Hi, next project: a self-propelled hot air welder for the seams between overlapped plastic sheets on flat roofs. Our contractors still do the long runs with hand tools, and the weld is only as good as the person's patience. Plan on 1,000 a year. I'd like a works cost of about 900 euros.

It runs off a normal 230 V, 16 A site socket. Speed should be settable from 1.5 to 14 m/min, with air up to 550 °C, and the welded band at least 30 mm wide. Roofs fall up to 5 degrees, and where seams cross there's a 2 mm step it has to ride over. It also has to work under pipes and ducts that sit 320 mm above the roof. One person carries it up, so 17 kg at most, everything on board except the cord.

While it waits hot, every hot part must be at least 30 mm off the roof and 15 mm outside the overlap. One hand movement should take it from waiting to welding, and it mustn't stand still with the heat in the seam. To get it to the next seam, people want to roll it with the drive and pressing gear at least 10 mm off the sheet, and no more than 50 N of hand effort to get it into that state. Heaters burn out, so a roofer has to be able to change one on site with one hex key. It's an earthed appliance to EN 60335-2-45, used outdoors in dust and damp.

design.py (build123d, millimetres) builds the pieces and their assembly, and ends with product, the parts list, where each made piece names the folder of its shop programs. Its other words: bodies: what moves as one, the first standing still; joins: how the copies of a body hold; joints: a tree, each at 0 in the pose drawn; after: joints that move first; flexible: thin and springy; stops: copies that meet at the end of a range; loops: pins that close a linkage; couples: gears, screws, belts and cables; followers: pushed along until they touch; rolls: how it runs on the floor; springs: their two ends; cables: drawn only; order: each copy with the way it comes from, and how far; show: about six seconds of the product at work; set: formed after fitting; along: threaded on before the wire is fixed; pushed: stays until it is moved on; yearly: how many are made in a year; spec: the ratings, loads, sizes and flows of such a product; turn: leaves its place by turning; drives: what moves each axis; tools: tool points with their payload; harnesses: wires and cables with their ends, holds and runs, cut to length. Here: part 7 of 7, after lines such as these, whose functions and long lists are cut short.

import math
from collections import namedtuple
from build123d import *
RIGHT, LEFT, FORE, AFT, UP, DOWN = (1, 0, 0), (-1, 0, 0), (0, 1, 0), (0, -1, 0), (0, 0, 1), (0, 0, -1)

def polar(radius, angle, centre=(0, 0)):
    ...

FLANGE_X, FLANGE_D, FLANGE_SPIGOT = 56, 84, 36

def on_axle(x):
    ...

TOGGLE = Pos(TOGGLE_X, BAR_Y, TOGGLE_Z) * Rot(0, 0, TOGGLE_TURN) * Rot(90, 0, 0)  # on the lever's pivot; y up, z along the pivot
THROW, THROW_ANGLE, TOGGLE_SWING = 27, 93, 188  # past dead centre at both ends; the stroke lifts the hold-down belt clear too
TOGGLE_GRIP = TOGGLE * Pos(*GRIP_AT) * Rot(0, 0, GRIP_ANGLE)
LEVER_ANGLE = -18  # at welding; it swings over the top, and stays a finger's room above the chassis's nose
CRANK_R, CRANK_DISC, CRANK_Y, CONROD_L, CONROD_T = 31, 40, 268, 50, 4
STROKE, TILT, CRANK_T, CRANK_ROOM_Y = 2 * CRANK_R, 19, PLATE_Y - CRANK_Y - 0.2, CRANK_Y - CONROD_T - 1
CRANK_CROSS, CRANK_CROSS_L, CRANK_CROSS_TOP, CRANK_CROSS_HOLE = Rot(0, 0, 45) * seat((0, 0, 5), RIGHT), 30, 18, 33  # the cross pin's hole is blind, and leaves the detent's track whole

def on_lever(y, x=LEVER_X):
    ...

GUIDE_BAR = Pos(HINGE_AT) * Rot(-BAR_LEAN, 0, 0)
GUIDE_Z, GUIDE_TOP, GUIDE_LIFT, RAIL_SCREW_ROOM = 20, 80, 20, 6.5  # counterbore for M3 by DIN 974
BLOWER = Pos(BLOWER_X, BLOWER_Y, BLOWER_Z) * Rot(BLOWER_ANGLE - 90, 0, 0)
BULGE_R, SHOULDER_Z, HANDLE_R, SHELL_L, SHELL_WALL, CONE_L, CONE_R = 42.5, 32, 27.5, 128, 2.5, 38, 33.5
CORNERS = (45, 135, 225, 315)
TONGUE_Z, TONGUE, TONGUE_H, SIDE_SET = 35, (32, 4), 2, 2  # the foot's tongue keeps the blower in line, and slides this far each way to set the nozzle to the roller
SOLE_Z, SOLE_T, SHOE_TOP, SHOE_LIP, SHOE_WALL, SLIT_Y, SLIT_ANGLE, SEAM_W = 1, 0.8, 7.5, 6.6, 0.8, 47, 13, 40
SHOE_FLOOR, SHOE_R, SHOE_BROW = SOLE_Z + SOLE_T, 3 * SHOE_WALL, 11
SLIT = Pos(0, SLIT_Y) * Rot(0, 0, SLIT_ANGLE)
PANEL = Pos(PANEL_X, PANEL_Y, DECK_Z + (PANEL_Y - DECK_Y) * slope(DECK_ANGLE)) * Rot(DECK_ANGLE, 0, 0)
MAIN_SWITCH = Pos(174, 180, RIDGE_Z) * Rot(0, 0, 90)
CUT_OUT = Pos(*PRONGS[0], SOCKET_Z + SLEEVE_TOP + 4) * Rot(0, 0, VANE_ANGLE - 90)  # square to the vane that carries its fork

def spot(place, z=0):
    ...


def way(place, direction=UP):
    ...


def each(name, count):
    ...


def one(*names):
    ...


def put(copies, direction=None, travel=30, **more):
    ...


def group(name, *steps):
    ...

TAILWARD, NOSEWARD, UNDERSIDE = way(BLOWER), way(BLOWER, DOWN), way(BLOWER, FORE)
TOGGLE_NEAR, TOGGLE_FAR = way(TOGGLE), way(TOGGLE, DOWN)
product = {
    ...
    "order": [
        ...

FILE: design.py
        group("presser spring", put("Presser spring-1"), put(each("Spring anchor", 2), LEFT)),
        group("belt carrier", put("Belt carrier-1"), put(each("Presser arm", 2), LEFT), put(each("Presser pivot", 2), LEFT), put("@presser spring", LEFT),
              put(each("Presser", 2), LEFT), put(each("Presser axle", 2), LEFT), put("Idler spacer-1", LEFT), put("@idler", LEFT), put("Idler screw-1", LEFT)),
        put("@belt carrier", LEFT, 40), put(each("Carrier screw", 2), LEFT), put("Round belt-1", in_place="wound"),  # endless, stretched over roller and idler

        group("slide shaft", put("Slide shaft-1"), put("Shaft flange-1", LEFT), put("End bush-1", RIGHT), put("Blower holder-1", LEFT), put(each("Height screw", 2), RIGHT),
              put("Jack screw-1", NOSEWARD), put("Cradle-1", LEFT), put(each("Holder screw", 2), RIGHT, 40)),
        group("carriage", put("Carriage-1"), put("Steady rod-1", LEFT), put("Wrist pin-1", FORE), put("Trip pin-1", RIGHT), put("Trip screw-1", FORE)),
        group("rod post", put("Rod post-1"), put("Slide rod-1", RIGHT, 100), put(one("Start switch", "Start terminals", "Start plunger"), FORE), put(each("Switch screw", 2), FORE)),
        group("ramp", put("Ramp block-1"), put(one("Detent body", "Detent ball"), UP), put("Rocker pivot-1", FORE), put("Ramp plate-1", UP), put(each("Ramp screw", 3), UP)),
        group("crank", put("Crank-1"), put("Crank pin-1", AFT), put("Lever shaft-1", FORE), put("Crank cross pin-1", way(on_lever(CRANK_Y) * CRANK_CROSS), 40)),
        group("guide rocker", put("Guide rocker-1"), put("Rocker pin-1", AFT)),
        group("front plate", put("Front plate-1"), put("Lever bearing-1", FORE), put(each("Crank stop", 2), AFT), put("@guide rocker", AFT), put("Eccentric rod-1", AFT),
              put("@crank", AFT, 70), put("Swing lever-1", FORE, 40), put("Lever cross pin-1", way(on_lever(CRANK_Y) * Rot(0, 0, -LEVER_ANGLE), FORE)), put("Lever handle-1", FORE)),
        group("guide arm", put("Guide arm-1"), put("Guide wheel-1", LEFT), put("Guide axle-1", LEFT, 40)),
        group("guide", put("Guide plate-1"), put(one("Guide rail", "Guide block"), AFT), put("Guide clevis-1", FORE), put(each("Rail screw", 2), FORE, 40),
              put("Guide case-1", AFT), put(each("Case screw", 4), FORE),
              put("Guide spring-1", UP), put("Guide collar-1", UP), put("Guide stud-1", UP, 35),
              put("@guide arm", FORE), put("Arm friction washer-1", FORE), put("Arm bush-1", RIGHT), put(each("Clevis screw", 2), RIGHT)),
        group("tower base", put("Guide beam-1"), put("Tower base-1", UP), put(each("Beam screw", 2), UP)),
        group("tower", put("Tower cheek-1"), put(one("Shaft bush", "Steady bush"), LEFT), put("@slide shaft", LEFT, 140),
              put("Tilt arm-1", RIGHT, 50), put("Follower-1", DOWN), put("Follower roller-1", DOWN), put("Follower clip-1", LEFT), put("@carriage", RIGHT, 130), put("Circlip-1", RIGHT),
              put("@ramp", DOWN), put("@tower base", DOWN), put("@rod post", RIGHT, 100), put(each("Tower dowel", 4), DOWN), put([*each("Upright screw", 4), *each("Post screw", 2)], DOWN),
              put("Conrod-1", FORE), put("@front plate", FORE), put(each("Front plate screw", 3)[1:], FORE),
              put("Tower head-1", UP), put("Front plate screw-1", FORE), put("@guide", FORE, 10), put(each("Block screw", 4), AFT)),
        put("@tower", UP, 100), put("Base screw-1", path=[[0, 0, 20], [0, -30, 0]]), put(each("Base screw", 3)[1:], UP),

        group("fan", put("Motor carrier-1"), put(one("Fan motor", "Fan shaft"), TAILWARD, 40), put(each("Fan motor screw", 2), NOSEWARD), put("Impeller-1", NOSEWARD),
              put("Impeller clip-1", LEFT), put(one("Duct seal", "Sensor seal"), TAILWARD)),
        group("cone", put("Blower cone-1"), put(each("Cone insert", 4), NOSEWARD)),
        group("intake", put("Intake cap-1"), put("Intake mesh-1", TAILWARD), put("Conduit gland-2", TAILWARD)),
        group("element", put("Element core-1"), put(each("Prong", 2), TAILWARD), put("Heating coil-1", in_place="threaded")),
        group("earth lead", put("Earth tab-1")),
        group("socket", put("Element socket-1"), put(each("Contact sleeve", 2), NOSEWARD), put(each("Contact spring", 2), NOSEWARD), put("Sleeve clip-1", LEFT), put("Sleeve clip-2", RIGHT),
              put("Thermal fuse-1", TAILWARD), put("Fuse sleeve-1", way(BLOWER * CUT_OUT, FORE)), put("Thermocouple-1", TAILWARD, 130), put("Glow sensor-1", TAILWARD)),
        group("heater tube", put("Heater tube-1"), put("Stop ring-1", NOSEWARD), put(each("Guard saddle", 2), UNDERSIDE, 10)),
        group("nozzle", put("Nozzle shoe-1"), put("Nozzle sole-1", DOWN), put("Inner elbow-1", UP), put("Outer elbow-1", LEFT), put("Nozzle horn-1", FORE),
              put("@heater tube", TAILWARD), put("Heat guard-1", TAILWARD, 130),
              put(each("Guard screw", 2), UNDERSIDE, 10), put("Heater flange-1", TAILWARD)),
        group("blower", put("Blower shell-1"), put(each("Shell insert", 4), UNDERSIDE), put("@fan", NOSEWARD, 100), put("@intake", TAILWARD), put("Intake screw-1", UNDERSIDE),
              put("Diffuser-1", NOSEWARD), put("@socket", NOSEWARD), put(each("Socket screw", 2), NOSEWARD), put("@cone", NOSEWARD, 160), put(each("Shell screw", 4), NOSEWARD, 70),
              put("Gasket-1", NOSEWARD, 120), put("@earth lead", NOSEWARD, 130), put("@element", NOSEWARD, 130),
              put("Mica tube-1", NOSEWARD, 120), put("Element spacer-1", NOSEWARD), put("@nozzle", NOSEWARD, 120),
              *[put(copy, way(BLOWER, (*polar(1, angle), 0))) for copy, angle in zip(each("Earth washer", 9)[5:], CORNERS)],
              *[put(copy, path=[way(BLOWER, (0, 0, -11)), way(BLOWER, (*polar(25, angle), 0))]) for copy, angle in zip(each("Heater screw", 4), CORNERS)]),
        put("@blower", path=[way(BLOWER, (0, -TONGUE_H - 1, 0)), [-80, 0, 0]]), put(each("Cradle screw", 4), UNDERSIDE, 18), put("Corner screw-1", path=[way(BLOWER, (0, -9, 0)), way(BLOWER, (-25, 0, 0))]),

        group("control board", put("Control board-1"), put("Display-1", way(PANEL)), put(one("Encoder", "Encoder shaft"), way(PANEL))),
        group("panel", put("Panel-1"), put("Window-1", way(PANEL)), put("Key mat-1", way(PANEL, DOWN)), put("@control board", way(PANEL, DOWN)),
              put(each("Control board screw", 4), way(PANEL, DOWN)), put("Panel knob-1", way(PANEL))),
        group("hood", put("Hood-1"), put("@panel", way(PANEL)), put(one("Main switch", "Switch rocker"), way(MAIN_SWITCH)),
              put(one("Rating plate", "Hood plug"), FORE), put("Badge-1", UP), put("Hood earth tab-1", DOWN), put("Earth washer-5", DOWN), put("Earth screw-5", DOWN)),
        put("@hood", UP, 150), put(each("Hood front screw", 2), FORE, 12), put(each("Hood rear screw", 2), AFT, 15), put(each("Hood side screw", 2), LEFT, 15),
        put("Weight post-1", UP), put("Weight-1", UP, 80), put("Weight-2", UP, 80), put("Post cap-1", UP),

        group("toggle lever", put("Toggle link-1"), put("Push rod-1", DOWN), put("Link pin-1", TOGGLE_NEAR), put("Toggle lever-2", TOGGLE_FAR),
              put("Toggle lever-1", TOGGLE_NEAR), put("Link rivet-1", TOGGLE_NEAR), put("Stop pin-1", TOGGLE_NEAR), put("Toggle grip-1", way(TOGGLE_GRIP, RIGHT), 45)),
        group("toggle", put("Toggle base-1"), put("Toggle strap-1", TOGGLE_NEAR), put("Toggle strap-2", TOGGLE_FAR),
              put("Rod bush-1", DOWN), put("Rod bush-2", path=[[0, 0, 12], way(TOGGLE, (-25, 0, 0))]),
              put("@toggle lever", UP, 134), put(each("Pivot washer", 2), way(TOGGLE, LEFT)), put("Pivot rivet-1", TOGGLE_NEAR)),
        put("@toggle", UP, 40), put("Toggle nut-1", DOWN), put(each("Bush collar", 2), DOWN),
        group("crossbar", put("Crossbar-1"), put(each("Lift pin", 2), UP), put(each("Crossbar screw", 2), DOWN),
              *[put([f"Castor head-{k}", f"Castor fork-{k}", f"Castor wheel-{k}", f"Castor friction washer-{k}"], DOWN) for k in (1, 2)], put(each("Rear castor screw", 2), UP)),
        put("@crossbar", DOWN, 94), put("Crossbar screw-3", DOWN),

        group("bar foot", put("Bar foot-1"), put("Bar socket-1", UP), put("Bar knuckle-1", UP)),
        put("@bar foot", UP), put(one("Long foot screw", "Short foot screw"), UP, 40),
        group("guide bar", put("Guide bar-1"), put("Bar knuckle-2", way(GUIDE_BAR, DOWN)), put("Knuckle cross pin-1", way(GUIDE_BAR, FORE)), put("Bar grip-1", way(GUIDE_BAR), 140)),
        put("@guide bar", LEFT), put("Knuckle screw-1", LEFT, 45), put("Clamp knob-1", RIGHT),
    ],
    "show": [
        {"move": {"main switch": 16, "impeller": 720}, "seconds": 0.4},
        {"move": {"roller": 360, "impeller": 4320}, "seconds": 2.4, "steady": True},
        {"move": {"swing lever": 180}, "seconds": 1},
        {"move": {"lift lever": TOGGLE_SWING, "guide arm": 60}, "seconds": 0.8},
        {"move": {"lift lever": 0, "guide arm": 0}, "seconds": 0.8},
        {"move": {"swing lever": 0}, "seconds": 1},
    ],
    "spec": {
        "grams": 15000,
        "size": [826, 390, 495],  # as it stands, over guide bar and mains plug
        "volts": 230, "watts": 3450,
        "hot": {"Element core-1": 750, "Heating coil-1": 950},  # at their outlet end, with the air at 620 C and 12 W/cm2 on the wire
        "flows": [{"of": "air", "bar": 0.03, "in": spot(BLOWER * Pos(-18.5, 0), SHELL_L - 3), "out": spot(SLIT * Pos(SEAM_W / 2, 3), (SHOE_FLOOR + SHOE_LIP - SHOE_WALL) / 2), "bore": 1}],
        "work": [{"drive": "swing lever", "by": "hand", "out": "blower slide", "travel": STROKE, "newtons": 30},
                 {"drive": "swing lever", "by": "hand", "out": "guide slide", "travel": GUIDE_LIFT - 1, "newtons": 7},
                 {"drive": "lift lever", "by": "hand", "out": "lift", "travel": 2 * THROW - 1, "newtons": 120}],
        "loads": [{"joint": "roller", "newton_metres": 4.4}, {"on": "Bar grip-1", "newtons": 50, "way": list(FORE), "at": spot(GUIDE_BAR, 210)}],
        "mates": [["Axle-1", "keyed shaft 12", spot(on_axle(FLANGE_X)), list(LEFT)]],  # takes the rollers for other seam widths
    },
}
